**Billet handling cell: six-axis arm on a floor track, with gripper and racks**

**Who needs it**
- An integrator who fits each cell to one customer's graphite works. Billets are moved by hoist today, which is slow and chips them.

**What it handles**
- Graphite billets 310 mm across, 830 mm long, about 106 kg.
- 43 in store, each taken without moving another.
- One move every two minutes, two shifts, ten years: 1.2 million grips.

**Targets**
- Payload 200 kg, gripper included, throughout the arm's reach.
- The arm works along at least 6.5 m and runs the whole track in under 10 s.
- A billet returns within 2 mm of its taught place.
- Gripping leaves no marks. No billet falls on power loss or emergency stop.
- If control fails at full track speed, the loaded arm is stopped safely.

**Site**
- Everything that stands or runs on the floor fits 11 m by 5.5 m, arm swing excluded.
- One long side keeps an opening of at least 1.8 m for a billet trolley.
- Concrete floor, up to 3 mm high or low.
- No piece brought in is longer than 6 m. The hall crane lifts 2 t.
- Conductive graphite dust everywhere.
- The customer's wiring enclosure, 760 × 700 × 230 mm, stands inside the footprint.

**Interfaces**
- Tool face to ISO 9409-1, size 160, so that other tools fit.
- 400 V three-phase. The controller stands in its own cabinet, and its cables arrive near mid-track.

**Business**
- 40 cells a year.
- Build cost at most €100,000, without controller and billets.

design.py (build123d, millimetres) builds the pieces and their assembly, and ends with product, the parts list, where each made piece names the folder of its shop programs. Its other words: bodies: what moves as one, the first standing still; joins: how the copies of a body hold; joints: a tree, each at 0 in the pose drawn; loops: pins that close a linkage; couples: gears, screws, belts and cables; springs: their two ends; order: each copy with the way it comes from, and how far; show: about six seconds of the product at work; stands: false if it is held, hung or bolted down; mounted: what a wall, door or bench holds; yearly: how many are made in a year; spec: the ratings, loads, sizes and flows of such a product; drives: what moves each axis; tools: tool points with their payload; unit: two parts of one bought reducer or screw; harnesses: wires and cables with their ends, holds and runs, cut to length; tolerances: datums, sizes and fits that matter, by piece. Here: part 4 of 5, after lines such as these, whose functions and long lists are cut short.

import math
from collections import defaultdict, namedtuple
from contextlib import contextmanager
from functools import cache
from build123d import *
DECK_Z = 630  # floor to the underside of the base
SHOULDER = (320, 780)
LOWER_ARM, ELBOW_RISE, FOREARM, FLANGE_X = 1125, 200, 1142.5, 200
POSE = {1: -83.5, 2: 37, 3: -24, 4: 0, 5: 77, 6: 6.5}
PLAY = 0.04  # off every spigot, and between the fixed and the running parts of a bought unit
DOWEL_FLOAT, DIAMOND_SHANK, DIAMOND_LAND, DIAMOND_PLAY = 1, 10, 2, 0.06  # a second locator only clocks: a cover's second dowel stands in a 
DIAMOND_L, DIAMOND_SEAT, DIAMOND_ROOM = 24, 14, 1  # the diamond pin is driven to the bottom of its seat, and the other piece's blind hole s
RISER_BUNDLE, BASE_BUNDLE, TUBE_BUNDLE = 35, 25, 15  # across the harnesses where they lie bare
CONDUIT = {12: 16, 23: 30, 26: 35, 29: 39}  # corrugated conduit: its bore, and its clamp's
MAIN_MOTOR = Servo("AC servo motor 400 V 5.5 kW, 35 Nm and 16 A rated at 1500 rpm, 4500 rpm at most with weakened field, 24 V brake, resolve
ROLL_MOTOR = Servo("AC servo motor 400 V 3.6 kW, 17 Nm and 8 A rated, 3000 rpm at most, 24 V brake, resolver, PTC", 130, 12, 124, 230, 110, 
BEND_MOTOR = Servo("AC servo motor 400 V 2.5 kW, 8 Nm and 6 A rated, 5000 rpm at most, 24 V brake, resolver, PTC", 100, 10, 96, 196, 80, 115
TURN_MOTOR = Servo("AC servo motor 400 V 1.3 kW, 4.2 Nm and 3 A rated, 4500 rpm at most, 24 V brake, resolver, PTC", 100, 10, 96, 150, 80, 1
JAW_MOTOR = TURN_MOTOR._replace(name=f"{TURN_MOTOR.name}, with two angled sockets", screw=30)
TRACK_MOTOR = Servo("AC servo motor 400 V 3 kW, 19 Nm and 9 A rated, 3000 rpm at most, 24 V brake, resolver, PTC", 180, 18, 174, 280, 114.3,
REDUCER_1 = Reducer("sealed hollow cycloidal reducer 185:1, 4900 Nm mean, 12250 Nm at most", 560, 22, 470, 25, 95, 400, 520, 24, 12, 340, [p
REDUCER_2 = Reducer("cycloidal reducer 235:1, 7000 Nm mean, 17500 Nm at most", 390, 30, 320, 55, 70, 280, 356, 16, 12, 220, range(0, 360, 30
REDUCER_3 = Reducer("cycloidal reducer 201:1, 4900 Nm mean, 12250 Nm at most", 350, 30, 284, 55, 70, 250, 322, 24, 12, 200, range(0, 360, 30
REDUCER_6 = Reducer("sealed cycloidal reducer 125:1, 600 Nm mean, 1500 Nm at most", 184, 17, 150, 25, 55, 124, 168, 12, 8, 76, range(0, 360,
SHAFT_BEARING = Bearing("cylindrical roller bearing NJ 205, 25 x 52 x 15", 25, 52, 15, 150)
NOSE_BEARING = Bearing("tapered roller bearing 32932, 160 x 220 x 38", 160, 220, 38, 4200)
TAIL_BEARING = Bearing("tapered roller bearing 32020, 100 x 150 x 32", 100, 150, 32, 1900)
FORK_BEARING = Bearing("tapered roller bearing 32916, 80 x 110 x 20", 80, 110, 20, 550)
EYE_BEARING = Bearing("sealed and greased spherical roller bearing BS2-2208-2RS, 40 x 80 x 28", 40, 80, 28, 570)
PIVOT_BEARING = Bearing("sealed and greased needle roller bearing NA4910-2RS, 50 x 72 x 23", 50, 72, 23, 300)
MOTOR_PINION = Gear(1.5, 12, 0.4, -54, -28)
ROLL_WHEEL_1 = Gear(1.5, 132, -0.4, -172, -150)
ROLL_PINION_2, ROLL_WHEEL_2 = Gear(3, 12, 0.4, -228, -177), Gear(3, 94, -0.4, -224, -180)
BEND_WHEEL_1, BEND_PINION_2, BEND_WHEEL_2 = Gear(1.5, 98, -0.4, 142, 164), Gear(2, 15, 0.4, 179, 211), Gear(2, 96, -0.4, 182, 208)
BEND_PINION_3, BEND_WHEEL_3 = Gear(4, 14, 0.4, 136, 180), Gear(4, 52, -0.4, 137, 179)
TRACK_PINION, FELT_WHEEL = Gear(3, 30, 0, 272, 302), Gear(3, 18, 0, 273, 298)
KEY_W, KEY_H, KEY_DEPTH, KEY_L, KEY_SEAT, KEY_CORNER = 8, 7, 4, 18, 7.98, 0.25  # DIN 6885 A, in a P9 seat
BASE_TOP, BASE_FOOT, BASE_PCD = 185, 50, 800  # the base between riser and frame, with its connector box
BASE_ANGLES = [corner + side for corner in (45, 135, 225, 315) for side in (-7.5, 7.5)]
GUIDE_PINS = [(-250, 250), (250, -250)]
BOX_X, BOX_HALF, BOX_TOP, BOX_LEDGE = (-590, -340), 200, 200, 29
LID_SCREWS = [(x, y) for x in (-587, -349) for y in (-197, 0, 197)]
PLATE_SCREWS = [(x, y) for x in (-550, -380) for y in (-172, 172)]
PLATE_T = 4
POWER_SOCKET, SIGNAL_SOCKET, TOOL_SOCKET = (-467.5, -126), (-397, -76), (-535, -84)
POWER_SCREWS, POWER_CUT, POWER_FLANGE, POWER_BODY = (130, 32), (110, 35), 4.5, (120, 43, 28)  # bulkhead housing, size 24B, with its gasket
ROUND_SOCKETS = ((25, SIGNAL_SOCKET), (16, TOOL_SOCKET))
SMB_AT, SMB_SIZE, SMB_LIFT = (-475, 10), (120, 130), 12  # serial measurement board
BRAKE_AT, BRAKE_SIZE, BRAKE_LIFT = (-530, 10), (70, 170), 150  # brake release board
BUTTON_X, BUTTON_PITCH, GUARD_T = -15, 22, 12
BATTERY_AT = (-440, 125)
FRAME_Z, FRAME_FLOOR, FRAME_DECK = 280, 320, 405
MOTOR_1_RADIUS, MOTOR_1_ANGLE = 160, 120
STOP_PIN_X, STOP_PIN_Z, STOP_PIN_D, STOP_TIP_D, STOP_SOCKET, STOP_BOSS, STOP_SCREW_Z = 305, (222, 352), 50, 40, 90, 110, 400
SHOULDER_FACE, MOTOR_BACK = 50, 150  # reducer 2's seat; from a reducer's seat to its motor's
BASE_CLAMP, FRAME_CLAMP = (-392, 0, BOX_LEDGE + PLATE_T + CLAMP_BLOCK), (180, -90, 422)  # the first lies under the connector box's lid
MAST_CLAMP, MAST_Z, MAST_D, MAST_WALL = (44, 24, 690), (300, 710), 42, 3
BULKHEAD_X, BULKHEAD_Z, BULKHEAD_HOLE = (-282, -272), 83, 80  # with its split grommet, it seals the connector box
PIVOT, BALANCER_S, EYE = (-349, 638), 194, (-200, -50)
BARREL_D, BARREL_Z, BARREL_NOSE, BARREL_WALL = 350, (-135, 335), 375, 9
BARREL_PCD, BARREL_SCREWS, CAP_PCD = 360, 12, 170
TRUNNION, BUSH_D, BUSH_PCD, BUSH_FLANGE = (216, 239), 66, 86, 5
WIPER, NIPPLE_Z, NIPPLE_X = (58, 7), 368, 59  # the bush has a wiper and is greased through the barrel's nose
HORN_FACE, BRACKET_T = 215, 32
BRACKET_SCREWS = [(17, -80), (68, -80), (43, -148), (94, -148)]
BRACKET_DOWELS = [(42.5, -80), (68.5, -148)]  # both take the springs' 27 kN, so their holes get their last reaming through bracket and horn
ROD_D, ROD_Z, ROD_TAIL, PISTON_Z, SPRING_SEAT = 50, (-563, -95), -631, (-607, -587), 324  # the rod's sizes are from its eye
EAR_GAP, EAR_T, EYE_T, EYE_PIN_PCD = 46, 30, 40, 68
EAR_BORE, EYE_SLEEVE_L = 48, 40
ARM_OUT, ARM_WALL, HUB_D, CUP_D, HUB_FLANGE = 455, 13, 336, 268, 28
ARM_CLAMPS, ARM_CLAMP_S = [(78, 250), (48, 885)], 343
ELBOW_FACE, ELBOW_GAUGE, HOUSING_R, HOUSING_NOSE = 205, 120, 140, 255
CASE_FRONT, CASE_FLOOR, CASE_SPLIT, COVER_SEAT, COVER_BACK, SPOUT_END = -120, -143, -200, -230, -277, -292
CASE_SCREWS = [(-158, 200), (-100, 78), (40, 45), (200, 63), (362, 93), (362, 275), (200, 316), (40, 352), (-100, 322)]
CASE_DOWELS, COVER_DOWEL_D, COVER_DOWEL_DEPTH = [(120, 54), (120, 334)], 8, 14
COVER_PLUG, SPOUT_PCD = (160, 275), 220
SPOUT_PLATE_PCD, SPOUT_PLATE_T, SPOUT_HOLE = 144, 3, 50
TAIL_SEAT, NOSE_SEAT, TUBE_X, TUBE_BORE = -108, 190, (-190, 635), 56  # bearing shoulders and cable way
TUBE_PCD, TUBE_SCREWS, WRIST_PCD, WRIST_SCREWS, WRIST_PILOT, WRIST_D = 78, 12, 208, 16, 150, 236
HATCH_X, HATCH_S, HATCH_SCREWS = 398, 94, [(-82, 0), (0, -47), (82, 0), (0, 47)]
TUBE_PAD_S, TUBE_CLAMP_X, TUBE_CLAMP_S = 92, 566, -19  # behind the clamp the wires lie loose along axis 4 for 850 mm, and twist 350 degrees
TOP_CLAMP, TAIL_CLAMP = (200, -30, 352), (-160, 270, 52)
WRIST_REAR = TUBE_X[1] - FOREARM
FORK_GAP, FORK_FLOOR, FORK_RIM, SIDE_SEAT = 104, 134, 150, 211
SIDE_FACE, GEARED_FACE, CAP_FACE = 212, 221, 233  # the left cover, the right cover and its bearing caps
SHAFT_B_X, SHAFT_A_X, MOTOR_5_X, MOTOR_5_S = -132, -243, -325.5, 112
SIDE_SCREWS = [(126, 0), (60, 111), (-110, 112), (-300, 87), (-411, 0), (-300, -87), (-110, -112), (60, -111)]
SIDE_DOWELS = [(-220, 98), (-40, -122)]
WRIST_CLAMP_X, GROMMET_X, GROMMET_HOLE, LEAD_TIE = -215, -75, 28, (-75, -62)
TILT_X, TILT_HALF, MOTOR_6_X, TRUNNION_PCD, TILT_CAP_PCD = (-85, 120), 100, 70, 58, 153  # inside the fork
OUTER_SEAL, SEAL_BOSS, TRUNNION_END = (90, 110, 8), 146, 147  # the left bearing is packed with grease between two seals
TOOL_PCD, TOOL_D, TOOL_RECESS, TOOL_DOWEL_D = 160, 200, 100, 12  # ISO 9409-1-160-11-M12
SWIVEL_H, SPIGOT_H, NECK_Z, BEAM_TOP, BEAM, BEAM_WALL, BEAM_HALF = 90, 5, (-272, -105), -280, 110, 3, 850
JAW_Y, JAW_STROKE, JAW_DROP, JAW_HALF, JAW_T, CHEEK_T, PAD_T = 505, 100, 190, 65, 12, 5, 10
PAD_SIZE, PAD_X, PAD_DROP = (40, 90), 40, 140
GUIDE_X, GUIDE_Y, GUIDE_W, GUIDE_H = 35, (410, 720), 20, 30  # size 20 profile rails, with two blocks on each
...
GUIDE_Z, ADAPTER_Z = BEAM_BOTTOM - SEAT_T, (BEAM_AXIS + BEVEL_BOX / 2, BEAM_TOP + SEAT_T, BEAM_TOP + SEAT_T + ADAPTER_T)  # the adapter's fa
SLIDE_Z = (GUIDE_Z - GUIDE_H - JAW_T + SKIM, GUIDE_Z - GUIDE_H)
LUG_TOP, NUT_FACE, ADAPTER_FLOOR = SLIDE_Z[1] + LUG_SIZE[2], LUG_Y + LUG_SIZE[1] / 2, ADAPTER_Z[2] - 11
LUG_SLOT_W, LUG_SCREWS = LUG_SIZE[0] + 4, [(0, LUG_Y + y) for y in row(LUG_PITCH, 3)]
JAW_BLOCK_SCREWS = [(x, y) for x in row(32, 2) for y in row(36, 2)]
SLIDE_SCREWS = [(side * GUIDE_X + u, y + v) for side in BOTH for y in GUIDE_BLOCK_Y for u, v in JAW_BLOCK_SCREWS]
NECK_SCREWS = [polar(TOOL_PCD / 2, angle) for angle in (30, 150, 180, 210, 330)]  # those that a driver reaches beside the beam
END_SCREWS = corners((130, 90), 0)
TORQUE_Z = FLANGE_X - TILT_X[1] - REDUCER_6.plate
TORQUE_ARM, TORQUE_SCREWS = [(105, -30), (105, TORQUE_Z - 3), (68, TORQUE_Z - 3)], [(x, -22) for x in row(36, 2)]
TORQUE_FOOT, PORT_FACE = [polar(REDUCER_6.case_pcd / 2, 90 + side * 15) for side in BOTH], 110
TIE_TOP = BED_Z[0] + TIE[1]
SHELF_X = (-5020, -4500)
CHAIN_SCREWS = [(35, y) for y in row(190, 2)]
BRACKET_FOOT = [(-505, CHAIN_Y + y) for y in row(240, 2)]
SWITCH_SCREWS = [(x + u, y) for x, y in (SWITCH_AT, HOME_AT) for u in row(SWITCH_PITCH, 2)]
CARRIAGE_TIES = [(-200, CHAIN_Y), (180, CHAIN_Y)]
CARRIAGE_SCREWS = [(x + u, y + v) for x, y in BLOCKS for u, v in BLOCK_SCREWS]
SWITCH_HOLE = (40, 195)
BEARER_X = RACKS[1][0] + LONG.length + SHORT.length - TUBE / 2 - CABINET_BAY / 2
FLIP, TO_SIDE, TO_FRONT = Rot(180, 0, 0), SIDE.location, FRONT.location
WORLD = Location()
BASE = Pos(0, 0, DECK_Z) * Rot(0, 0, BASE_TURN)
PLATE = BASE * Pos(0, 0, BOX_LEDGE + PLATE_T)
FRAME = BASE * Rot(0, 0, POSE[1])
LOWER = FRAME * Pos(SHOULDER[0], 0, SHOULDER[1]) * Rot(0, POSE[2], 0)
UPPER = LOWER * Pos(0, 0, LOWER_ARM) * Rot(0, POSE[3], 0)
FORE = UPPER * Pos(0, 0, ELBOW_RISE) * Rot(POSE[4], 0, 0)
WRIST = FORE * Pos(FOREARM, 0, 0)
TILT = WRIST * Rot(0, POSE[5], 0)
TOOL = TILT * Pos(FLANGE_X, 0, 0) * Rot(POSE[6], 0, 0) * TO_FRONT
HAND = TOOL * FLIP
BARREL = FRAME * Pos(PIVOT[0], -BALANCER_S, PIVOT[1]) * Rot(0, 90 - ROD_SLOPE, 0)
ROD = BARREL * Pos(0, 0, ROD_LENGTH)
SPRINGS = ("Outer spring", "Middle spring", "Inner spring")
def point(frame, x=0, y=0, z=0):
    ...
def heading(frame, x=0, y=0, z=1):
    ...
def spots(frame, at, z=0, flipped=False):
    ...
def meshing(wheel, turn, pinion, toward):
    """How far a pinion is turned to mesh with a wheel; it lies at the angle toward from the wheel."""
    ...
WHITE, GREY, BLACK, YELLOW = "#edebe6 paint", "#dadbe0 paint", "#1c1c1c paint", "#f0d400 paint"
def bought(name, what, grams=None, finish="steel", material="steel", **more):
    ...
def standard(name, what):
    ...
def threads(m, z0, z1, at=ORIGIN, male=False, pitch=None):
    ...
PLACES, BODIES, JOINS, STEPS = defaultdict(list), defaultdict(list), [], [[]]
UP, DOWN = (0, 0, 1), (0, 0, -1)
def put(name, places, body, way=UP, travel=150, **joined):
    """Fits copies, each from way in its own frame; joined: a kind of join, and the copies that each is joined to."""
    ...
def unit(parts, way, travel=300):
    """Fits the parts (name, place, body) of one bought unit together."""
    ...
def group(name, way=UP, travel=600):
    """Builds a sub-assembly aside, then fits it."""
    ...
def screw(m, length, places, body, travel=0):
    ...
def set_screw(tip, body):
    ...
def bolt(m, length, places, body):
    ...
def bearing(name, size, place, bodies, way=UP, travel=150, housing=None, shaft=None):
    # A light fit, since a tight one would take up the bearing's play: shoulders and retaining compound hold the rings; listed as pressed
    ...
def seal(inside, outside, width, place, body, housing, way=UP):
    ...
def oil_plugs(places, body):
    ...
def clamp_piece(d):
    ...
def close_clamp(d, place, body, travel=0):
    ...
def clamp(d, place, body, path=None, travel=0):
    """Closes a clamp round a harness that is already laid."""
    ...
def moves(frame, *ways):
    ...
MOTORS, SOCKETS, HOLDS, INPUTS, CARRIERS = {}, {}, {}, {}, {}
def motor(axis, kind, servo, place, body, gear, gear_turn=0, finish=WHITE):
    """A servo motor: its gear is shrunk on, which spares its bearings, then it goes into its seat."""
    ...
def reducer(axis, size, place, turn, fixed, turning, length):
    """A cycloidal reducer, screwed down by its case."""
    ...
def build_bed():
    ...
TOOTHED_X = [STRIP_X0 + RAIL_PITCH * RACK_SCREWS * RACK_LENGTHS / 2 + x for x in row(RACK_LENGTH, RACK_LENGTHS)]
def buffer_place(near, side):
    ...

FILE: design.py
def flange_bolts(x):
    holes = [(side * y, z) for side in BOTH for y, z in BED_BOLTS]
    bolt(16, 50, spots(TO_FRONT, holes, x + BED_FLANGE_T), "ground")
    put(standard("Nut M16", "ISO4032 M16"), spots(TO_FRONT, holes, x - BED_FLANGE_T, True), "ground", travel=40)


def on_rack(gear, x):
    """How far a wheel at x is turned to mesh with the rack, each length of which has a tooth at its middle."""
    return Rot(0, 0, -90 - math.degrees((x - TOOTHED_X[-1]) / (gear.module * gear.teeth / 2)))


def build_carriage():
    body, (z0, z1) = "carriage", CARRIAGE_Z
    with group("carriage"):
        plate = put("Carriage plate", WORLD, body)
        webs = put("Riser web", [Pos(0, side * WEB_Y, 0) * TO_SIDE for side in BOTH], body, (0, 1, 0), weld=plate)
        put("Riser cross web", [Pos(x, 0, 0) * TO_FRONT for x in CROSS_WEBS], body, (0, 1, 0), 300, weld=plate + webs)
        for side, web in zip(BOTH, webs):
            put("Riser rib", [Pos(x, 0, 0) * Rot(0, 0, 90 - 90 * side) * TO_FRONT for x in RISER_RIBS], body, (0, 1, 0), 300, weld=plate + [web])
        jack = Pos(DRIVE_AT[0], DRIVE_AT[1] + GEARHEAD_HALF, z1) * Rot(0, 0, 180) * TO_SIDE
        put("Jack lug", jack * Pos(0, 0, JACK_GAP), body, (0, 1, 0), weld=plate)
        deck = put("Riser deck", Pos(0, 0, DECK_Z), body, weld=webs)
        put(standard("Guide pin", "ISO2338 20x60"), spots(BASE, GUIDE_PINS, -28), body, press=deck)
        put(bought("Sleeve grommet", "rubber sleeve grommet for a 24 mm hole, 32 long", 10, "black rubber", "rubber NBR"), Pos(*SWITCH_HOLE, z0), body, travel=50, snap=plate)
        put(bought("Limit switch", "inductive safety switch 24 V, 8 mm range, with two outputs", 200, "black plastic", "PA6"), Pos(*SWITCH_AT, z0) * FLIP, body)
        put(bought("Home switch", "inductive switch 24 V, 8 mm range, repeats to 0.1 mm", 200, "black plastic", "PA6"), Pos(*HOME_AT, z0) * FLIP, body)
        screw(6, 45, spots(WORLD, SWITCH_SCREWS, z0 - 28, True), body)
        felt, place = "felt lubrication pinion, module 3, 18 teeth, on its axle", Pos(*FELT_AT) * on_rack(FELT_WHEEL, FELT_AT[0])
        unit([(bought("Felt axle", felt, 180, threads=threads(10, z0, z0 + 14, male=True)), place, body), (bought("Felt wheel", felt, 25, "felt", "felt"), place, "felt wheel")], DOWN, 100)
    screw(10, 35, spots(WORLD, CARRIAGE_SCREWS, z1 - 11), body, 320)
    put(bought("Lubricator", "single-point oil pump, 125 ml", 300, "black plastic", "PA6", threads=threads(10, 0, -12, male=True)), Pos(*FELT_AT, z1), body)
    drive, gearhead = Pos(*DRIVE_AT, z1), "planetary gearbox 10:1, 220 Nm mean, 350 Nm at most"
    turn = on_rack(TRACK_PINION, DRIVE_AT[0])
    with group("track drive"):
        end = TRACK_PINION.z0 + 1 - z1
        output = unit([(bought("Gearhead case", gearhead, 12000, BLACK, threads=threads(12, GEARHEAD_H, GEARHEAD_H - 22, motor_screws(TRACK_MOTOR))), drive, body),
                       (bought("Gearhead output", gearhead, 5000, threads=threads(12, end, end + 32)), drive * turn, "pinion")], UP)[1]
        put("Track pinion", Pos(*DRIVE_AT) * turn, "pinion", DOWN, press=[output])
        put("Pinion washer", Pos(*DRIVE_AT, TRACK_PINION.z0), "pinion", DOWN)
        screw(12, 30, Pos(*DRIVE_AT, TRACK_PINION.z0 - 5) * FLIP, "pinion")
    set_screw(jack * Pos(0, JACK_Z), body)
    put(standard("Nut M8", "ISO4032 M8"), jack * Pos(0, JACK_Z, JACK_GAP + JACK_T), body, travel=20)
    put(standard("Washer M10", "ISO7089 M10"), spots(drive, ring(GEARHEAD_PCD, 4, 45), 15), body, travel=20)
    screw(10, 35, spots(drive, ring(GEARHEAD_PCD, 4, 45), 17), body)
    motor(7, "Track", TRACK_MOTOR, drive * Pos(0, 0, GEARHEAD_H) * Rot(0, 0, 90), body, bought("Gearhead sun", gearhead, 1200), finish="#4c5078 paint")
    stops = [buffer_place(near, side) * TO_FRONT * Pos(0, BUFFER_Z) * FLIP for near in (0, 1) for side in BOTH]
    put(bought("Buffer", "hydraulic shock absorber M45 x 1.5, 75 mm stroke, 1130 J", 1600, "blackened steel", threads=threads(BUFFER_M, *BUFFER_BODY, male=True, pitch=1.5)), stops, "ground", DOWN)
    nut = bought("Buffer nut", "locking ring M45 x 1.5", None, "blackened steel", threads=threads(BUFFER_M, 0, BUFFER_NUT, pitch=1.5))
    put(nut, stops + [stop * Pos(0, 0, -POST_T) * FLIP for stop in stops], "ground", travel=125)
    put("End plate", Pos(BED_X[2], 0, 0) * TO_FRONT, "ground")
    flange_bolts(BED_X[2])
    with group("chain bracket"):
        put("Cable guard", Pos(0, CHAIN_Y + 155, 0) * TO_SIDE, body, DOWN, weld=put("Chain bracket", WORLD, body))
    screw(8, 25, spots(WORLD, BRACKET_FOOT, z1 + SHELF_T), body)
    # The upper run spans 4.3 m at the near end; at the far end the lower run stands 0.64 m out of its trough, on the same link stops
    chain = "energy chain with steel links 192 x 42, radius 175, with end brackets; with 3 kg/m it spans 5 m and overhangs 1.2 m"
    ends = [Pos(CHAIN_ENDS[0], CHAIN_Y, TIE_TOP + SHELF_T), Pos(CHAIN_ENDS[1] + 20, CHAIN_Y, CHAIN_BRACKET[0][1] + SHELF_T)]
    names = unit([(bought("Energy chain", chain, 27000, "#2a2a2c paint"), Pos(0, CHAIN_Y, 0), body),
                  *[(bought("Chain end", chain, 900, "#2a2a2c paint"), place, on) for place, on in zip(ends, ("ground", body))]], UP)
    for key, name, place, on in zip(("fixed", "moving"), names[1:], ends, ("ground", body)):
        screw(6, 50, spots(place, CHAIN_SCREWS, CHAIN_SCREW_Z), on)
        HOLDS[key] = {"by": name, "at": point(place, 35, 0, CHAIN_T / 2), "along": [-1, 0, 0]}
    stud = bought("Earth stud", "earth stud M6, with nut and toothed washer", 10, material="brass", threads=threads(6, 0, -6, male=True))
    put(stud, Pos(*BED_EARTH, TIE_TOP + SHELF_T), "ground")
    put(stud, Pos(*CARRIAGE_EARTH, z1), body, travel=30)
    for key, at in zip(("riser 1", "riser 2"), CARRIAGE_TIES):
        HOLDS[key] = clamp(RISER_BUNDLE, Pos(*at, z1), body, path=[[0, 0, 10], [math.copysign(320, at[0]) - at[0], 0, 0]], travel=270)  # in through a cross web


def board(name, at, holes, lift):
    standoff = bought(f"Standoff {lift}", f"hexagon spacer M3 x {lift}, male and female", material="brass", threads=threads(3, 0, -PLATE_T, male=True) + threads(3, lift, lift - 7))
    put(standoff, spots(PLATE * Pos(*at), holes), "carriage", travel=20)
    put(name, PLATE * Pos(*at, lift), "carriage")
    screw(3, 6, spots(PLATE * Pos(*at), holes, lift + 1.6), "carriage")


def fit_connector_plate(body):
    with group("connector plate", travel=250):
        put("Connector plate", BASE * Pos(0, 0, BOX_LEDGE), body)
        put(bought("Power socket", "modular heavy-duty panel socket, size 24B: three modules of 4 x 40 A, 830 V, and three of 8 x 16 A, 400 V", 420, "grey plastic", "aluminium A380"), PLATE * Pos(*POWER_SOCKET, -PLATE_T) * FLIP, body)
        screw(4, 8, spots(PLATE, corners(POWER_SCREWS, 0, POWER_SOCKET), -PLATE_T - POWER_FLANGE, True), body)
        put("Clamp block", PLATE, body)
        screw(6, 16, spots(PLATE, BASE_CLAMP_SCREWS, -PLATE_T, True), body)
        for (m, at), name, what in zip(ROUND_SOCKETS, ("Signal socket", "Tool socket"), ("M23 panel socket, 12 poles", "M12 panel feed-through, 12 poles")):
            put(bought(name, what, 40, material="brass", threads=threads(m, 0, -PLATE_T - 13, male=True, pitch=1.5)), PLATE * Pos(*at), body)
            put(bought(f"Lock nut M{m}", f"flat lock nut M{m} x 1.5", material="brass", threads=threads(m, 0, 4, pitch=1.5)), PLATE * Pos(*at, -PLATE_T) * FLIP, body, travel=40)
        put(bought("Battery", "lithium backup battery pack 3.6 V 17 Ah, protected", 140, "blue plastic", "ABS"), PLATE * Pos(*BATTERY_AT), body)
        screw(4, 8, spots(PLATE * Pos(*BATTERY_AT), [(x, 0) for x in row(80, 2)], 4), body)
        board("Measurement board", SMB_AT, SMB_HOLES, SMB_LIFT)
    screw(6, 12, spots(PLATE, PLATE_SCREWS), body)


def build_base():
    body = "carriage"
    with group("base and frame"):  # on trestles, so that the carrier's screws go in from below
        put("Base", BASE, body)
        fit_connector_plate(body)
        gear_1 = reducer(1, REDUCER_1, BASE * Pos(0, 0, BASE_TOP), POSE[1], body, "frame", 40)
        put("Frame liner", FRAME * Pos(0, 0, FRAME_Z), "frame")
        with group("frame"):
            put("Frame", FRAME, "frame")
            put("Stop pin", FRAME * Pos(STOP_PIN_X, 0, STOP_PIN_Z[1]), "frame", DOWN)
            set_screw(FRAME * TO_FRONT * Pos(0, STOP_SCREW_Z, STOP_PIN_X + (STOP_PIN_D - PLAY) / 2), "frame")
        screw(16, 140, spots(FRAME, carrier_screws(REDUCER_1), BASE_TOP + 2 - REDUCER_1.spigot, True), "frame")
    for foot in spots(BASE, [polar(BASE_PCD / 2, a) for a in BASE_ANGLES], BASE_FOOT):  # the frame is turned off each in turn
        put(standard("Washer M24", "ISO7089 M24"), foot, body, travel=100)
        bolt(24, 80, foot * Pos(0, 0, 4), body)
    motor(1, "Main", MAIN_MOTOR, FRAME * Pos(*MOTOR_1_AT, FRAME_DECK) * Rot(0, 0, MOTOR_1_ANGLE - 90), "frame", gear_1)


def build_shoulder():
    post = FRAME * Plane(MAST_CLAMP, (0, 0, 1), (-1, 0, 0)).location
    with group("mast", travel=430):
        put(clamp_piece(MAST_D), post, "frame", (1, 0, 0), clamp=put("Mast tube", MAST, "frame"))
    close_clamp(MAST_D, post, "frame")
    axis = FRAME * TO_SIDE * Pos(*SHOULDER, SHOULDER_FACE)
    gear_2 = reducer(2, REDUCER_2, axis, -POSE[2], "frame", "lower arm", 50)
    motor(2, "Main", MAIN_MOTOR, axis * Pos(0, 0, -MOTOR_BACK) * Rot(0, 0, -90) * FLIP, "frame", gear_2)
    oil_plugs([FRAME * plug.location for plug in FRAME_PLUGS], "frame")
    put("Lower arm", LOWER, "lower arm", (0, -1, 0), 400)
    screw(16, 50, spots(LOWER * TO_SIDE, carrier_screws(REDUCER_2), ARM_HUBS[0][1] + HUB_FLANGE), "lower arm")


MAST = FRAME * Pos(MAST_CLAMP[0] - clamp_group(MAST_D).height / 2, MAST_CLAMP[1])
DAMPER = bought("Damper", "rubber damper 40 x 30, M10", 80, "black rubber", "rubber NR", threads=threads(10, 0, -15, male=True))


def build_balancer():
    eye = ROD * TO_SIDE
    with group("balancer", heading(BARREL, 0, 0, -1), 700):  # closed in a press
        barrel = put("Balancer barrel", BARREL, "barrel")
        bush = put("Guide bush", BARREL * Pos(0, 0, BARREL_NOSE), "barrel")
        screw(6, 16, spots(BARREL, ring(BUSH_PCD, 4, 45), BARREL_NOSE + BUSH_FLANGE), "barrel")
        put(bought("Wiper", "metal-cased rod wiper 50 x 58 x 7, NBR", None, "black rubber", "rubber NBR"), BARREL * Pos(0, 0, BARREL_NOSE + BUSH_FLANGE - WIPER[1]), "barrel", press=bush)
        put(bought("Grease nipple", "grease nipple DIN 71412 A M6", 4, threads=threads(6, 0, -6, male=True)), BARREL * TO_FRONT * Pos(0, NIPPLE_Z, -NIPPLE_X) * FLIP, "barrel", travel=20)
        for k, name in enumerate(SPRINGS):
            put(name, BARREL * Pos(0, 0, spring_ends(k)[0]), "barrel", DOWN, 500)
        with group("piston and rod", heading(ROD, 0, 0, -1), 650):
            put("Balancer rod", ROD, "rod")
            put("Spring locator", ROD, "rod", DOWN)
            put("Balancer piston", ROD, "rod", DOWN)
            put(standard("Nut M24", "ISO4032 M24"), ROD * Pos(0, 0, PISTON_Z[0]) * FLIP, "rod")
        with group("rod eye", heading(ROD)):
            put("Rod eye", eye, "rod")
            bearing("Eye bearing", EYE_BEARING, eye * Pos(0, 0, -EYE_BEARING.width / 2), ("rod", "lower arm"), housing="Rod eye-1", shaft="Eye pin-1")
        rear = BARREL * Pos(0, 0, BARREL_Z[0])
        put("Balancer cover", rear, "barrel", DOWN)
        screw(10, 25, spots(rear, ring(BARREL_PCD, BARREL_SCREWS, 15), -12, True), "barrel")
        put("Balancer cap", rear * Pos(0, 0, -12), "barrel", DOWN)
        screw(6, 16, spots(rear, ring(CAP_PCD, 4, 45), -18, True), "barrel")
    pin = LOWER * TO_SIDE * Pos(*EYE)
    put("Eye pin", pin, "lower arm", press=["Lower arm-1"])
    screw(6, 20, spots(pin, ring(EYE_PIN_PCD, 3, 180), EAR_FACES[1] + 8), "lower arm")
    sleeve = bought("Eye sleeve", "hardened and ground inner ring IR 40 x 48 x 40", 170)
    put(sleeve, pin * Pos(0, 0, BALANCER_S - EYE_BEARING.width / 2) * FLIP, "lower arm", travel=EYE_SLEEVE_L + 2, press=["Eye pin-1"])
    put(DAMPER, [FRAME * lug.location for lug in FRAME_LUGS], "frame", travel=30)
    for side, name in zip(BOTH, ("Left pivot bracket", "Right pivot bracket")):
        place = FRAME * TO_SIDE * Pos(*PIVOT, BALANCER_S + side * HORN_FACE)
        with group(name.lower(), heading(place, 0, 0, side), 40):
            bracket, = put(name, place, "frame")
            bearing("Pivot bearing", PIVOT_BEARING, place * Pos(0, 0, 1 if side > 0 else -1 - PIVOT_BEARING.width), ("frame", "barrel"), (0, 0, -side), housing=bracket, shaft=barrel[0])
        screw(16, 45, spots(place, BRACKET_SCREWS, side * 15, side < 0), "frame")
        put(standard("Bracket dowel", "ISO2338 16x60"), spots(place, BRACKET_DOWELS, -side * 30, side < 0), "frame", travel=70, press=["Frame-1"])


def shaft_ring(ring_, shaft, end, place, body, seated):
    """Presses home one ring of the separable bearing at a shaft's first or second end."""
    at = place * Pos(0, 0, shaft.ends[end]) * (FLIP if end else WORLD)
    share, way = (0.75, UP) if ring_ == "cup" else (0.25, DOWN)
    put(bought(f"Shaft bearing {ring_}", SHAFT_BEARING.name, SHAFT_BEARING.grams * share), at, body, way, press=[seated])


def gear_shaft(shaft, name, wheel, place, body, way):
    """A pinion shaft with its keyed wheel and the inner rings of its bearings, pressed together on the bench."""
    with group(name.lower(), way, 200):
        spindle = put(name, place, body)
        put(bought("Key", "parallel key DIN 6885 A 8 x 7 x 18", 7), place * Pos(shaft.seat / 2 - KEY_DEPTH, 0, sum(shaft.hub) / 2), body, (1, 0, 0), 30, press=spindle)
        put(wheel, place, body, UP if shaft.hub[0] >= shaft.pinion.z1 else DOWN, press=spindle)
        for end in (0, 1):
            shaft_ring("cone", shaft, end, place, body, *spindle)


COVER_DOWEL = standard("Cover dowel", "ISO2338 8x24")


def build_upper_arm():
    body, along, back = "arm housing", UPPER * TO_FRONT, heading(UPPER, -1, 0, 0)
    tube, axis, counter = FORE * Rot(0, 90, 0), along * Pos(*AXIS_4), along * Pos(*COUNTER_AT)
    elbow = UPPER * TO_SIDE * Pos(0, 0, ELBOW_FACE)
    with group("upper arm", heading(UPPER, 0, 1, 0)):
        housing, = put("Arm housing", UPPER, body)
        bearing("Nose bearing", NOSE_BEARING, axis * Pos(0, 0, NOSE_SEAT), (body, "forearm"), housing=housing, shaft="Forearm-1")
        seal(180, 220, 15, axis * Pos(0, 0, HOUSING_NOSE - 17), body, housing)
        put("Forearm", tube, "forearm", travel=500)
        bearing("Tail bearing", TAIL_BEARING, axis * Pos(0, 0, TAIL_SEAT - TAIL_BEARING.width), (body, "forearm"), DOWN, housing=housing, shaft="Forearm-1")
        shaft_ring("cup", COUNTERSHAFT, 1, counter, body, housing)
        put(COVER_DOWEL, spots(along, CASE_DOWELS, CASE_SPLIT - 12), body, DOWN, press=[housing])
        turn = meshing(ROLL_WHEEL_2, POSE[4], ROLL_PINION_2, 0)
        put(bought("Shim 100", "laminated shim 100 x 114 x 1, peeled to set the preload"), FORE * TO_FRONT * Pos(0, 0, ROLL_SLEEVE), "forearm", DOWN)
        put(bought("Roll friction shim", "diamond-coated friction shim, friction 0.5: the joint holds 8000 Nm"), FORE * TO_FRONT * Pos(0, 0, ROLL_FACE), "forearm", DOWN)
        with group("roll gears", back, 200):  # they go in in mesh, since the wheel doesn't pass the inner ring's rib
            put("Roll wheel", FORE * TO_FRONT, "forearm")
            put("Forearm liner", FORE * TO_FRONT * Pos(0, 0, TUBE_X[0]), "forearm")
            gear_shaft(COUNTERSHAFT, "Roll countershaft", "Roll first wheel", counter * Rot(0, 0, turn), "countershaft", heading(along, 1, 0, 0))
        screw(10, 35, spots(FORE * TO_FRONT, ring(TUBE_PCD, TUBE_SCREWS), ROLL_WEB, True), "forearm")
        with group("gear cover", back, 150):
            cover, = put("Gear cover", along, body)
            shaft_ring("cup", COUNTERSHAFT, 0, counter, body, cover)
            seal(120, 150, 12, axis * Pos(0, 0, -262), body, cover)
        screw(8, 60, spots(along, CASE_SCREWS, CASE_SPLIT - 45, True), body)
        motor(4, "Roll", ROLL_MOTOR, along * Pos(*MOTOR_4_AT, CASE_FRONT), body, "Motor pinion", meshing(ROLL_WHEEL_1, turn, MOTOR_PINION, 0))
        gear_3 = reducer(3, REDUCER_3, elbow, POSE[3], body, "lower arm", 50)
        motor(3, "Main", MAIN_MOTOR, elbow * Pos(0, 0, -MOTOR_BACK) * FLIP, body, gear_3)
        put(DAMPER, [UPPER * lug.location for lug in HOUSING_LUGS], body, travel=30)
        oil_plugs([UPPER * plug.location for plug in HOUSING_PLUGS] + spots(along, [COVER_PLUG], COVER_BACK, True), body)
    screw(16, 50, spots(LOWER * TO_SIDE, carrier_screws(REDUCER_3, ELBOW), ARM_HUBS[1][1] + HUB_FLANGE), "lower arm")

def build_wrist():
    body, across, right = "forearm", WRIST * TO_SIDE, heading(WRIST, 0, -1, 0)
    nose, pivot = TILT * TO_FRONT, TILT * TO_SIDE
    with group("wrist", heading(WRIST, 1, 0, 0)):
        fork, = put("Wrist body", WRIST, body)
        put(DOWEL, WRIST * TO_FRONT * Pos(*WRIST_DOWEL, WRIST_REAR + DIAMOND_SEAT) * Rot(0, 0, 90) * FLIP, body, press=[fork])
        with group("tilt housing", heading(WRIST, 1, 0, 0), 350):
            put("Tilt housing", TILT, "tilt")
            gear_6 = reducer(6, REDUCER_6, nose * Pos(0, 0, TILT_X[1]), POSE[6], "tilt", "tool", 30)
            motor(6, "Turn", TURN_MOTOR, nose * Pos(0, 0, MOTOR_6_X) * FLIP, "tilt", gear_6)
            put("Tilt cap", nose * Pos(0, 0, TILT_X[0]) * FLIP, "tilt")
            screw(5, 12, spots(nose, ring(TILT_CAP_PCD, 4, 45), TILT_X[0] - 3, True), "tilt")
        cup, cone = [bought(f"Fork bearing {ring_}", FORK_BEARING.name, FORK_BEARING.grams * share) for ring_, share in (("cup", 0.3), ("cone", 0.7))]
        seated = Pos(0, 0, FORK_FLOOR - FORK_BEARING.width)
        for outward in (across, across * FLIP):
            seal(80, 100, 10, outward * Pos(0, 0, FORK_GAP), body, fork)
            put(cup, outward * seated, body, press=[fork])
        with group("trunnion", heading(WRIST, 0, 1, 0), 150):
            trunnion = put("Trunnion", pivot * FLIP, "tilt")
            put(bought("Shim 80", "laminated shim 80 x 90 x 1, peeled to set the preload"), pivot * FLIP * Pos(0, 0, FORK_FLOOR), "tilt", DOWN)
            put(cone, pivot * FLIP * seated, "tilt", DOWN, press=trunnion)
        screw(8, 65, spots(pivot * FLIP, ring(TRUNNION_PCD, 6, 30), TRUNNION_END), "tilt")
        seal(*OUTER_SEAL, across * FLIP * Pos(0, 0, SEAL_BOSS - OUTER_SEAL[2]), body, fork)
        turn_b = meshing(BEND_WHEEL_3, -POSE[5], BEND_PINION_3, 180)
        turn_a = meshing(BEND_WHEEL_2, turn_b, BEND_PINION_2, 180)
        shafts = ((SHAFT_A, "first", SHAFT_A_X, turn_a), (SHAFT_B, "second", SHAFT_B_X, turn_b))
        for shaft, _, x, _ in shafts:
            shaft_ring("cup", shaft, 0, across * Pos(x, 0), body, fork)
        put(bought("Friction shim", "diamond-coated friction shim, friction 0.5: the joint holds 5500 Nm"), pivot * Pos(0, 0, TILT_HALF - PILOT), "tilt")
        with group("bend wheel", right, 150):
            put(cone, pivot * seated, "tilt", DOWN, press=put("Bend wheel", pivot, "tilt"))
        screw(10, 80, spots(pivot, ring(TRUNNION_PCD, 8), 160), "tilt")
        with group("bend gears", right, 200):  # they go in in mesh
            for shaft, nth, x, turn in shafts:
                gear_shaft(shaft, f"Bend {nth} shaft", f"Bend {nth} wheel", across * Pos(x, 0) * Rot(0, 0, turn), f"{nth} shaft", heading(across, 1, 0, 0))
        put(COVER_DOWEL, spots(across, SIDE_DOWELS, FORK_RIM - 12), body, press=[fork])
        with group("right wrist cover", right, 100):
            cover, = put("Right wrist cover", across, body)
            for shaft, _, x, _ in shafts:
                shaft_ring("cup", shaft, 1, across * Pos(x, 0), body, cover)
        screw(6, 30, spots(across, SIDE_SCREWS, FORK_RIM + 20), body)
        oil_plugs(spots(across, WRIST_PLUGS, GEARED_FACE + PANEL_RISE), body)
        motor(5, "Bend", BEND_MOTOR, across * Pos(MOTOR_5_X, 0, MOTOR_5_S) * FLIP, body, "Motor pinion", -meshing(BEND_WHEEL_1, turn_a, MOTOR_PINION, 180))
        put(TIE_MOUNT, across * Pos(*LEAD_TIE, -FORK_FLOOR) * FLIP * Rot(0, 0, 90), body)
    for place in spots(FORE * TO_FRONT, ring(WRIST_PCD, WRIST_SCREWS, 180 / WRIST_SCREWS), 610, True):
        screw(10, 40, place, body)
    put("Torque arm", SWIVEL, "tilt", DOWN)
    screw(8, 35, spots(SWIVEL, TORQUE_FOOT, TORQUE_Z - 3, True), "tilt")
    disc = put("Tool disc", TOOL, "tool")
    screw(10, 25, spots(TOOL, carrier_screws(REDUCER_6), -16), "tool")
    put(TOOL_DOWEL, TOOL * Pos(TOOL_PCD / 2, 0, -DIAMOND_SEAT), "tool", press=disc)


DOWEL = bought("Dowel", "diamond locating pin 10 x 24, shank s6, hardened and ground")
TOOL_DOWEL = bought("Tool dowel", f"diamond locating pin {TOOL_DOWEL_D} x {DIAMOND_L}, shank s6, hardened and ground")
TIE_MOUNT = bought("Tie mount", "cable tie mount with M5 stud", 3, "grey plastic", "PA6", threads=threads(5, 0, -6, male=True))
SWIVEL = TILT * Pos(FLANGE_X, 0, 0) * TO_FRONT * Rot(0, 0, 135) * FLIP
PORTS = SWIVEL * Rot(0, 0, 45)
JAW_DRIVE, BALL_SCREW = HAND * Pos(0, JAW_DRIVE_Y), HAND * Pos(0, 0, BEAM_AXIS) * TO_SIDE * FLIP
HALVES = [HAND * Rot(0, 0, turn) for turn in (0, 180)]
BEAM_ENDS = [half * Pos(0, BEAM_HALF + BEAM_FLANGE_T, BEAM_AXIS) * TO_SIDE for half in HALVES]


def build_gripper():
    swivel = "tool swivel for ISO 9409-1-160: slip ring with 6 circuits for 600 V 10 A, and 9 screened gold ones for signals"
    holes = [{"male": False, "d": 6, "pitch": 1, "from": [x, TORQUE_ARM[0][0], z], "to": [x, 94, z]} for x, z in TORQUE_SCREWS]
    unit([(bought("Swivel stator", swivel, 2500, GREY, "aluminium 6061-T6", threads=holes), SWIVEL, "tilt"), (bought("Swivel rotor", swivel, 5500, GREY, "aluminium 6061-T6"), HAND, "tool")], heading(TOOL))
    screw(6, 12, spots(SWIVEL * TO_SIDE, TORQUE_SCREWS, -TORQUE_ARM[0][0] - 3, True), "tilt")
    guide = bought("Jaw rail", "profile rail, size 20")
    block = bought("Jaw guide block", "ball guide block, size 20", 300, threads=threads(5, GUIDE_H, GUIDE_H - 9, [p[::-1] for p in JAW_BLOCK_SCREWS]))
    drive = "ball screw 20 x 5, right and left hand, with two wipered nuts, through a bevel gearbox 3:1 for 25 Nm"
    with group("gripper", heading(TOOL), 100):
        beam = put("Gripper beam", HAND, "tool")
        put("Beam flange", BEAM_ENDS, "tool", DOWN, weld=beam)
        put("Guide seat", HALVES, "tool", DOWN, weld=beam)
        put("Motor seat", JAW_DRIVE * Pos(0, 0, BEAM_TOP), "tool", weld=beam)
        saddle = put("Saddle", HAND, "tool", weld=beam)
        neck = put("Neck", HAND, "tool", weld=saddle)
        put("Neck rib", [HAND * Rot(0, 0, turn) * TO_SIDE for turn in (60, 120, 240, 300)], "tool", (1, 0, 0), weld=saddle + neck)
        flange = put("Neck flange", HAND * Pos(0, 0, NECK_Z[1]), "tool", weld=neck)
        put(TOOL_DOWEL, HAND * Pos(TOOL_PCD / 2, 0, -SWIVEL_H - DIAMOND_SHANK), "tool", press=flange)
        with group("jaw drive", heading(BALL_SCREW), 2 * SCREW_HALF[1]):  # slid in from the beam's end
            case = bought("Bevel gearbox", drive, 2200, "aluminium", "aluminium A380", threads=threads(6, BEVEL_BOX / 2, BEVEL_BOX / 2 - 14, ring(BEVEL_PCD, 4, 45)))
            unit([(case, JAW_DRIVE * Pos(0, 0, BEAM_AXIS), "tool"), (bought("Ball screw", drive, 4100, "blackened steel"), BALL_SCREW, "ball screw")], heading(HAND))
            for k, half in enumerate(HALVES, 1):
                nut = half * Pos(0, NUT_FACE, BEAM_AXIS) * TO_SIDE
                put("Nut block", nut, f"jaw {k}", DOWN, 340)
                put(bought("Ball nut", drive, 310), nut, f"jaw {k}", DOWN, 300)  # run on from its mounting sleeve
                screw(6, 20, spots(nut, ring(NUT_PCD, 4, 45), -NUT_FLANGE[2], True), f"jaw {k}")
        put("Motor adapter", JAW_DRIVE, "tool")
        screw(6, 35, spots(JAW_DRIVE, ring(BEVEL_PCD, 4, 45), ADAPTER_FLOOR), "tool")
        motor(8, "Jaw", JAW_MOTOR, JAW_DRIVE * Pos(0, 0, ADAPTER_Z[2]), "tool", bought("Bevel pinion", drive, 150), finish="#34364e paint")
        for k, (half, end) in enumerate(zip(HALVES, BEAM_ENDS), 1):
            jaw, under = f"jaw {k}", [half * Pos(side * GUIDE_X, 0, GUIDE_Z) * Rot(0, 0, 90) * FLIP for side in BOTH]
            put(guide, [place * Pos(sum(GUIDE_Y) / 2, 0) for place in under], "tool")
            screw(5, 20, [p for place in under for p in spots(place, [(y, 0) for y in GUIDE_HOLES], 10)], "tool")
            for y in GUIDE_BLOCK_Y:
                put(block, [place * Pos(y, 0) for place in under], jaw, (1, 0, 0), GUIDE_Y[1] + 50 - y)
            with group(jaw, heading(TOOL), 150):
                face = half * Pos(0, JAW_Y + PAD_T, SLIDE_Z[0])
                slide = put("Jaw slide", half, jaw)
                plate = put("Jaw plate", face * Pos(0, JAW_T) * TO_SIDE, jaw, (0, -1, 0), weld=slide)
                put("Jaw cheek", [face * Pos(side * (JAW_HALF - CHEEK_T), JAW_T) * TO_FRONT for side in BOTH], jaw, (0, -1, 0), 250, weld=slide + plate)
                put("Jaw pad", spots(face * TO_SIDE, [(side * PAD_X, -PAD_DROP) for side in BOTH]), jaw, glue=plate)
                put("Jaw lug", half, jaw)
            screw(5, 16, spots(half, SLIDE_SCREWS, SLIDE_Z[0], True), jaw)
            screw(10, 70, spots(half, LUG_SCREWS, SLIDE_Z[0], True), jaw)
            outside = end * Pos(0, 0, -BEARING_PLATE_T)
            put("Bearing plate", outside, "tool", DOWN)
            screw(6, 16, spots(outside, END_SCREWS, 0, True), "tool")
            put(bought("Screw support", "flanged ball screw support FF15, with sealed ball bearing", 220, "blackened steel"), outside * FLIP, "tool")
            screw(5, 16, spots(outside * FLIP, ring(SUPPORT_PCD, 4, 45), SUPPORT_T), "tool")
    screw(12, 120, spots(HAND, NECK_SCREWS, NECK_Z[1], True), "tool")


def clamp_harness():
    """The arm's harness is drawn in from the shoulder, its thin ends first: down through axis 1 into the connector box, and up the arm."""
    put(bought("Base grommet", "split rubber cable entry for an 80 mm hole, sealing each lead, IP66", 40, "black rubber", "rubber NBR"),
        BASE * TO_FRONT * Pos(0, BULKHEAD_Z, BULKHEAD_X[1]) * FLIP, "carriage", travel=90, snap=["Base-1"])
    HOLDS["base"] = clamp(BASE_BUNDLE, BASE * Pos(*BASE_CLAMP), "carriage")
    bush, = put(bought("Mast bush", "split conical rubber bush 25 x 36, with a socket for conduit", 45, "black rubber", "rubber NBR"), MAST * Pos(0, 0, MAST_Z[1]), "frame", travel=40, press=["Mast tube-1"])
    for key, z in (("mast", -10), ("mast top", 24)):
        HOLDS[key] = {"by": bush, "at": point(MAST, 0, 0, MAST_Z[1] + z), "along": UP, "after": bush}
    HOLDS["frame"] = clamp(CONDUIT[26], FRAME * Pos(*FRAME_CLAMP) * Rot(0, 0, 90), "frame")
    for key, (x, z), hub in zip(("arm low", "arm high"), ARM_CLAMPS, (0, LOWER_ARM)):
        off_post = math.copysign(35, hub - z)  # through the hub's opening
        path = moves(LOWER, (0, 0, off_post), (-x, 25 if hub else 100, hub - z - off_post), (0, -250, 0))
        HOLDS[key] = clamp(CONDUIT[26], LOWER * TO_SIDE * Pos(x, z, ARM_CLAMP_S) * Rot(0, 0, 90), "lower arm", path=path)
    HOLDS["top"] = clamp(CONDUIT[26], UPPER * Pos(*TOP_CLAMP) * Rot(0, 0, 90), "arm housing")
    HOLDS["tail"] = clamp(CONDUIT[23], UPPER * Pos(*TAIL_CLAMP) * Rot(0, 180, 0), "arm housing")
    spout = UPPER * TO_FRONT * Pos(0, 0, SPOUT_END)
    plate = put("Spout plate", spout, "arm housing", DOWN, 30)
    screw(5, 12, spots(spout, SPOUT_SCREWS, -SPOUT_PLATE_T, True), "arm housing")
    grommet, = put(bought("Spout grommet", "split rubber grommet for a 50 mm hole and a 30 mm conduit", 15, "black rubber", "rubber NBR"), spout * Pos(*AXIS_4) * FLIP, "arm housing", travel=30, snap=plate)
    HOLDS["spout"] = {"by": grommet, "at": point(spout, *AXIS_4, -2), "along": heading(spout), "after": grommet}
    HOLDS["tube"] = clamp(TUBE_BUNDLE, FORE * TO_SIDE * Pos(TUBE_CLAMP_X, 0, TUBE_CLAMP_S), "forearm", moves(FORE, (0, -5, 0), (HATCH_X - TUBE_CLAMP_X, 0, 0), (0, -130, 0)), 130)
    HOLDS["wrist"] = clamp(CONDUIT[12], WRIST * TO_SIDE * Pos(WRIST_CLAMP_X, 0, -FORK_FLOOR) * FLIP, "forearm")


def close_covers():
    put("Left wrist cover", WRIST * TO_SIDE * FLIP, "forearm")
    screw(6, 30, spots(WRIST * TO_SIDE * FLIP, SIDE_SCREWS, FORK_RIM + 20), "forearm")
    put(bought("Grommet", "rubber grommet for a 28 mm hole", 5, "black rubber", "rubber NBR"), WRIST * TO_SIDE * FLIP * Pos(GROMMET_X, 0, SIDE_FACE - 8), "forearm", snap=["Left wrist cover-1"])
    oil_plugs(spots(FORE * TO_SIDE, [at[::-1] for at in TUBE_CLAMP_SCREWS], TUBE_PAD_S), "forearm")
    put("Hatch", FORE * TO_SIDE * Pos(0, 0, HATCH_S), "forearm")
    screw(6, 12, spots(FORE * TO_SIDE * Pos(HATCH_X, 0), HATCH_SCREWS, HATCH_S + 3), "forearm")
    board("Brake board", BRAKE_AT, BRAKE_HOLES, BRAKE_LIFT)
    lid = put("Box lid", BASE * Pos(0, 0, BOX_TOP), "carriage", travel=30)
    screw(6, 16, spots(BASE, LID_SCREWS, BOX_TOP + 5), "carriage")
    put(bought("Button boot", "sealing boot for a 12 mm push button", 2, "black rubber", "silicone"), spots(BASE, BUTTONS, BOX_TOP), "carriage", travel=20, snap=lid)
    put("Button guard", BASE * Pos(0, 0, BOX_TOP + 5), "carriage", travel=30)
    screw(5, 16, spots(BASE, GUARD_SCREWS, BOX_TOP + 5 + GUARD_T), "carriage")


def build_rack(number, module, place):
    """One welded module; place is the middle of its floor."""
    reach = (RACK_DEPTH - TUBE) / 2
    frames, stations = row((module.length - TUBE) / module.bays, module.bays + 1), row(BILLET_PITCH, module.billets)

    def level(z, posts=None):
        rails = [put(f"{module.size.capitalize()} rack rail", place * Rot(0, 0, turn) * Pos(0, -reach, z), "ground", weld=posts[side] if posts else [])[0] for side, turn in zip(BOTH, (0, 180))]
        cross = [put("Rack cross rail" if 0 < k < module.bays else "Rack end rail", place * Pos(x, 0, z) * Rot(0, 0, 90 if k else -90), "ground", weld=rails + (posts[0][k:k + 1] if posts else []))[0] for k, x in enumerate(frames)]
        return rails, cross

    feet = [(x, side * reach) for side in BOTH for x in (frames[0] + 25, *frames[1:-1], frames[-1] - 25)]
    with group(f"rack {number}", (0, math.copysign(1, place.position.Y), 0), 1700):
        rails, cross = level(RACK_Z[0] + TUBE / 2)
        if module is SHORT:
            put("Cabinet bearer", [Pos(BEARER_X, CABINET_AT[1] + y, RACK_Z[0] + TUBE / 2) for y in row(CABINET[1] - TUBE, 2)], "ground", weld=cross[1:])
        posts = {side: [put("Rack post", place * Pos(x, side * reach, sum(RACK_Z) / 2) * Rot(0, -90, 0), "ground", (1, 0, 0), weld=[rails[side > 0] if side else under])[0] for x, under in zip(frames, cross)] for side in (-1, 0, 1)}
        top, _ = level(RACK_Z[1] - TUBE / 2, posts)
        ridge = RACK_Z[1] + (CRADLE + CRADLE_WALL) / math.sqrt(2) - CRADLE_TOE
        bars = put("Cradle bar", [place * Pos(x + side * CRADLE_SPREAD, 0, ridge) * TO_SIDE * Rot(0, 0, -135) for x in stations for side in BOTH], "ground", (-1, -1, 0), weld=top)
        for side, rail in zip(BOTH, rails):
            put("Rack foot plate", spots(place, [p for p in feet if p[1] * side > 0], RACK_Z[0]), "ground", DOWN, weld=[rail])
            put("Floor bracket", [place * Pos(x, side * RACK_DEPTH / 2, 0) * Rot(0, 0, 90 - 90 * side) for x in row((module.length - 400) / (module.bays - 1), module.bays)], "ground", (0, 1, 0), weld=[rail])
        put(bought("Levelling foot", "levelling foot 104 across, M16, with lock nut", 700, BLACK, threads=threads(16, RACK_Z[0] - RACK_FOOT_T, RACK_Z[0] - FOOT_SPARE, male=True)), spots(place, feet), "ground", DOWN)
    billet = bought("Billet", "graphite billet 310 x 830", 106000, "#3b3a37 plastic", "graphite", prop=True)
    billets = put(billet, [place * Pos(x, 0, ridge - CRADLE_SPREAD + BILLET_D / math.sqrt(2)) * TO_SIDE for x in stations], "ground", (0, 0, -math.copysign(1, place.position.Y)), 1600)
    JOINS.extend([name, bar, "rests"] for k, name in enumerate(billets) for bar in bars[2 * k:2 * k + 2])


def build_racks():
    modules = [(module, Pos(x + sum(m.length for m in run[:k]) + module.length / 2, y, 0)) for x, y, run in RACKS for k, module in enumerate(run)]
    for number, (module, place) in enumerate(modules, 1):
        build_rack(number, module, place)
    place = Pos(*CABINET_AT, RACK_Z[0] + TUBE)
    nut = bought("Rivet nut", "rivet nut M6 with flush head", threads=threads(6, 0, 14))
    for k, y in enumerate(row(CABINET[1] - TUBE, 2), 1):
        put(nut, spots(place, [(x, y) for x in row(CABINET[0] + 24, 2)], -14), "ground", travel=30, crimp=[f"Cabinet bearer-{k}"])
    put(bought("Cabinet", "sheet steel enclosure 760 x 700 x 230, IP66", 28000, BLACK), place, "ground", (0, -1, 0), 700)  # drawn empty
    screw(6, 16, spots(place, corners((CABINET[0] + 24, CABINET[1] - TUBE), 0), 4), "ground")


for build in (build_bed, build_carriage, build_base, build_shoulder, build_balancer, build_upper_arm, build_wrist, build_gripper, clamp_harness, close_covers, build_racks):
    build()

# ================================================================ wiring
# The controller stands in a cabinet of its own; its cables come in at the chain's fixed end. Its stop buttons, the cell's fence and the limit
# switch cut the drives' contactors and BRAKES. It limits each motor's current, and fuses the 4 A rails at 5 A and the others at 1 A.
#   PE           a core to every motor, and a wire each to the studs on the bed and on the carriage, which carries the base
#   400 V 3 ph   one servo drive an axis -> chain -> power socket -> motors 1 to 6, and through the swivel's slip ring to the jaws' motor 8; the track's motor straight from the chain (MOTOR_AMPS)
#   BRAKES       24 V 4 A, the controller's brake output -> power socket -> brake board -> brakes 1 to 6; BRAKE7 and BRAKE8 likewise, straight to their motors
#                with 5 m of cable to the controller it loses 0.5 V on the way to the board, 0.35 V in a diode and 0.2 V in the arm: every brake gets 22.9 V
#   +24VB        24 V 4 A, live only while a key switch on the controller is turned -> power socket -> the release buttons on the brake board
#   +24V         24 V 0.5 A -> signal socket -> measurement board, which reads resolvers and PTCs 1 to 6 and answers over RS-422; 3.6 V battery
#   +24VS        24 V 0.1 A -> limit and home switches; they and the track motor's resolver and PTC go to inputs of the controller
# The jaws' resolver and PTC go through swivel and tool socket to their drive. It shuts them under torque control, and the arm may lift only when the current shows
# the full grip at a billet's length; if the power fails, the brake keeps the grip.
# Outside the castings the arm's wires lie in conduit, or in a closed sleeve on the short branches; all are rated 600 V but the resolvers' jacketed cables.
# Every motor has one plug for power and brake, and another for resolver and PTC. Motors 1 to 3 take 40 A at their peak, and have contacts for it.
# A resolver's cable has a twisted pair for each winding and for the PTC; its screen is earthed on the measurement board.
MOTOR_AMPS = {1: 14, 2: 16, 3: 16, 4: 8, 5: 6, 6: 3, 7: 9, 8: 3}  # at the drives' rated torque
CHAIN_MM2 = {1: 4, 2: 4, 3: 4, 4: 1.5, 5: 1.0, 6: 1.0, 8: 0.75}  # side by side in the open chain, where 4 mm2 bears 23 A; laid here as one bundle
ARM_MM2 = {**CHAIN_MM2, 5: 0.75, 6: 0.75}
BRAKE_AMPS = {1: 0.8, 2: 0.8, 3: 0.8, 4: 0.6, 5: 0.5, 6: 0.5, 7: 0.8, 8: 0.5}
SIGNAL_NETS = ["+24V", "GND", "TX_P", "TX_N", "RX_P", "RX_N"]
BRAKE_NETS = ["+24VB", "BRAKES", "0V"]
SWITCH_NETS, HOME_NETS = ["+24VS", "END1", "0VS", "END2"], ["+24VS", "0VS", "HOME"]
PHASES = list(zip(("U", "V", "W", "PE"), ("brown", "black", "grey", "green-yellow")))
CORE_COLOURS = "white brown green yellow grey pink blue red screen".split()  # DIN 47100
ARM_AXES, RESOLVER_CABLE, BRAKE_WIRE = range(1, 7), "4x2x0.14 screened robot cable", "0.75 mm2 PTFE flex 600 V"
JAW_PIN, BRAKE_PIN = 25, 31  # their first contacts in the power socket


def resolver_nets(axis):
    if axis not in ARM_AXES:
        return [f"{net}_{axis}" for net in "EXC EXC0 SIN SIN0 COS COS0 PTC PTC0".split()] + ["SCREEN"]
    return ["EXC_P", "EXC_N", f"SIN{axis}_P", f"SIN{axis}_N", f"COS{axis}_P", f"COS{axis}_N", f"PTC{axis - 1}", "GND" if axis == 6 else f"PTC{axis}", "SCREEN"]


def end(on, by, frame, at, out=UP, row_way=(1, 0, 0), **more):
    return {"on": on, "by": by, "at": point(frame, *at), "out": heading(frame, *out), "row": heading(frame, *row_way), **more}


def motor_ends(axis):
    """The power plug and the resolver's plug."""
    plugs = ({4: "M23 6", 5: "M17 6", 7: "M23 6", 8: "M17 6"}.get(axis, "M40 6"), "M12 12")
    return {f"{kind}{axis}": {**socket, "by": plug, "keyed": "by the length of its branch"} for kind, socket, plug in zip("ms", SOCKETS[axis], plugs)}


def wrist_plugs(way, other):
    """Motor 6's leads come out through the trunnion, and are plugged in under the left cover."""
    return {name: {"by": plug, "at": point(WRIST, -200, y, LEAD_TIE[1]), "out": heading(WRIST, way, 0, 0), "body": "forearm", "mates": f"{other}.{name}"} for name, plug, y in (("m6", "M12 power 6", 146), ("s6", "M12 12", 168))}


def power_wires(axis, phases, first, brake, pins):
    return [*[[net, f"{phases}.{first + k}", f"m{axis}.{k + 1}", f"{ARM_MM2[axis]} mm2 PTFE flex 600 V {PHASES[k][1]}", MOTOR_AMPS[axis] * (net != "PE")] for k, net in enumerate(phase_nets(axis))],
            [f"BRAKE{axis}", f"{brake}.{pins[0]}", f"m{axis}.5", f"{BRAKE_WIRE} red", BRAKE_AMPS[axis]], ["0V", f"{brake}.{pins[1]}", f"m{axis}.6", f"{BRAKE_WIRE} blue", BRAKE_AMPS[axis]]]


def socket_back(on, centre, by, height, pins):
    return end(on, by, PLATE, (*centre, height), pins={str(pin): point(PLATE, centre[0] + u, centre[1] + v, height) for pin, (u, v) in pins})


def breakout(frame, at, along=(1, 0, 0)):
    return {"at": point(frame, *at), "along": heading(frame, *along)}


def via(frame, *points):
    return [point(frame, *p) for p in points]


def cable(kind, start, finish, nets, first=(1, 1), amps=0.1, colours=CORE_COLOURS):
    return {"kind": kind, "from": start, "to": finish, "cores": [[net, str(first[0] + k), str(first[1] + k), colours[k], 0 if net in ("PE", "SCREEN") else amps] for k, net in enumerate(nets)]}


def phase_nets(axis):
    return [name if name == "PE" else f"{name}{axis}" for name, _ in PHASES]


def sleeved(*way):
    return {"via": list(way), "cover": "grey sleeve"}


def conduit(size, *way):
    return {"via": list(way), "cover": f"grey conduit {size}"}


def tied(*way):
    return {"via": list(way), "cover": "ties"}


POWER_PINS = list(enumerate([(u, v) for u in row(11, 9) for v in row(7.5, 4)], 1))
EARTH_WIRE = "4 mm2 flex green-yellow"
BED_EARTH_LEAD = {
    "name": "Bed earth", "after": "Earth stud-1", "runs": [["cabinet", 95, "stud"]], "wires": [["PE", "cabinet.1", "stud.1", EARTH_WIRE]],
    "ends": {"cabinet": {"by": "open", "at": [SHELF_X[1], BED_EARTH[1], TIE_TOP + 2 * SHELF_T], "out": [-1, 0, 0]},
             "stud": end("Earth stud-1", "ring M6", WORLD, (*BED_EARTH, TIE_TOP + SHELF_T + STUD_COLLAR), (1, 0, 0), UP)},
}
SWITCH_PLUG, HOME_PLUG = [-70, 220, 400], [-70, 200, 425]


def switch_lead(name, switch, at, plug, by, mates, length, nets):
    side = math.copysign(3.5, at[0])
    return {"name": name, "after": "Home switch-1",
            "ends": {"switch": end(switch, "lead", WORLD, (at[0], at[1] - SWITCH_SIZE[1] / 2, CARRIAGE_Z[0] - 22), (0, -1, 0)), "plug": {"by": by, "at": plug, "out": [1, 0, 0], "body": "carriage", "mates": mates}},
            "runs": [["plug", length, *via(Pos(side, 0), (*SWITCH_HOLE, 372), (*SWITCH_HOLE, 340)), "switch"]], "cables": [cable(f"{len(nets)}x0.25 cable", "plug", "switch", nets)]}


SWITCH_LEADS = [switch_lead("Switch lead", "Limit switch-1", SWITCH_AT, SWITCH_PLUG, "M12 4", "Track.limits", 280, SWITCH_NETS),
                switch_lead("Home lead", "Home switch-1", HOME_AT, HOME_PLUG, "M8 3", "Track.home", 235, HOME_NETS)]
TRACK_HARNESS = {
    "name": "Track", "after": "Earth stud-2",
    "ends": {"cabinet": {"by": "open", "at": [SHELF_X[1], CHAIN_Y, CHAIN_Z], "out": [-1, 0, 0]}, **motor_ends(7),
             "limits": {"by": "M12 4", "at": SWITCH_PLUG, "out": [-1, 0, 0], "body": "carriage", "mates": "Switch lead.plug"},
             "home": {"by": "M8 3", "at": HOME_PLUG, "out": [-1, 0, 0], "body": "carriage", "mates": "Home lead.plug"},
             "power": end("Power socket-1", "heavy-duty 36", PLATE, (*POWER_SOCKET, -PLATE_T - POWER_BODY[2]), DOWN, amps=40, mm2=6),
             "signal": end("Signal socket-1", "M23 12", PLATE, (*SIGNAL_SOCKET, -26), DOWN),
             "tool": end("Tool socket-1", "M12 12", PLATE, (*TOOL_SOCKET, -18), DOWN),
             "earth": end("Earth stud-2", "ring M6", WORLD, (*CARRIAGE_EARTH, CARRIAGE_Z[1] + STUD_COLLAR), (0, 1, 0), UP)},
    "wires": [["PE", "cabinet.71", "earth.1", EARTH_WIRE]],
    "holds": {**{key: HOLDS[key] for key in ("fixed", "moving", "riser 1", "riser 2")},
              "t1": breakout(WORLD, (-520, CHAIN_Y, CHAIN_Z + 2 * CHAIN_R)), "t2": breakout(WORLD, (-80, CHAIN_Y, 390)), "t3": breakout(WORLD, (280, CHAIN_Y, 390))},
    "runs": [["cabinet", 170, "fixed"], {"via": ["fixed", 5000, "moving"], "chain": True, "in": "Energy chain-1"}, tied("moving", 170, "t1", 360, "riser 1", 120, "t2", 262, "riser 2", 100, "t3"),
             sleeved("t1", 505, *via(WORLD, (-450, 130, 600), (-540, 40, 800)), "m7"), ["t1", 580, *via(WORLD, (-435, 130, 600), (-540, 20, 850)), "s7"], ["t2", 115, "limits"], ["t2", 95, "home"], ["t1", 255, "earth"],
             tied("t3", 295, "power"), ["t3", 260, "signal"], ["t3", 385, "tool"]],
    "cables": [*[cable(f"4x{CHAIN_MM2[axis]} screened chain cable", "cabinet", "power", phase_nets(axis), (4 * axis - 3,) * 2, MOTOR_AMPS[axis], [c for _, c in PHASES]) for axis in ARM_AXES],
               cable(f"4x{CHAIN_MM2[8]} screened chain cable", "cabinet", "power", phase_nets(8), (JAW_PIN,) * 2, MOTOR_AMPS[8], [c for _, c in PHASES]),
               cable("2x0.75 chain cable", "cabinet", "power", ["BRAKE8", "0V"], (JAW_PIN + 4,) * 2, BRAKE_AMPS[8]),
               cable("3x4 chain cable", "cabinet", "power", BRAKE_NETS, (BRAKE_PIN,) * 2, 4),
               cable("4x2.5 screened chain cable", "cabinet", "m7", phase_nets(7), (34, 1), MOTOR_AMPS[7], [c for _, c in PHASES]),
               cable("2x0.5 chain cable", "cabinet", "m7", ["BRAKE7", "0V"], (38, 5), BRAKE_AMPS[7]),
               cable(RESOLVER_CABLE, "cabinet", "s7", resolver_nets(7), (40, 1)),
               cable("6x0.25 screened chain cable", "cabinet", "signal", SIGNAL_NETS, (49, 1), 0.2), cable(RESOLVER_CABLE, "cabinet", "tool", resolver_nets(8), (55, 1)),
               cable("4x0.25 chain cable", "cabinet", "limits", SWITCH_NETS, (64, 1)), cable("3x0.25 chain cable", "cabinet", "home", HOME_NETS, (68, 1))],
}
ARM_HARNESS = {
    "name": "Arm", "after": "@gripper",
    "ends": {"power": socket_back("Power socket-1", POWER_SOCKET, "ferrule", 8, POWER_PINS[:BRAKE_PIN - 1]), "brakes": {"board": "Brake board-1", "ref": "J2"},
             "r8": end("Tool socket-1", "M12 12", PLATE, (*TOOL_SOCKET, 6)),
             **{f"r{axis}": {"board": "Measurement board-1", "ref": f"J{axis + 1}", "keyed": "numbered, and tied in a row"} for axis in ARM_AXES},
             **{name: plug for axis in range(1, 6) for name, plug in motor_ends(axis).items()}, **wrist_plugs(-1, "Motor 6 leads"),
             "m8": end("Swivel stator-1", "M17 6", PORTS, (13, PORT_FACE, -45), (0, 1, 0)), "s8": end("Swivel stator-1", "M12 12", PORTS, (-14, PORT_FACE, -45), (0, 1, 0))},
    "holds": {**{key: HOLDS[key] for key in ("base", "mast", "mast top", "frame", "arm low", "arm high", "top", "tail", "spout", "tube", "wrist")},
              "grommet": {"by": "Grommet-1", **breakout(WRIST, (GROMMET_X, SIDE_FACE - 2, 0), (0, 1, 0)), "after": "Grommet-1"},
              "y0": breakout(BASE, (BASE_CLAMP[0] - 24, 0, BULKHEAD_Z - 2)), "y2": breakout(FRAME, (170, 230, 640), DOWN),
              "y3": breakout(UPPER, (250, 200, 330), (0.2, 0.7, -0.7)), "y4": breakout(UPPER, (275, 220, 110), DOWN),
              "y5": breakout(WRIST, (-270, 150.5, 0)), "y7": breakout(PORTS, (0, 225, -35), (0, 1, 0.3))},
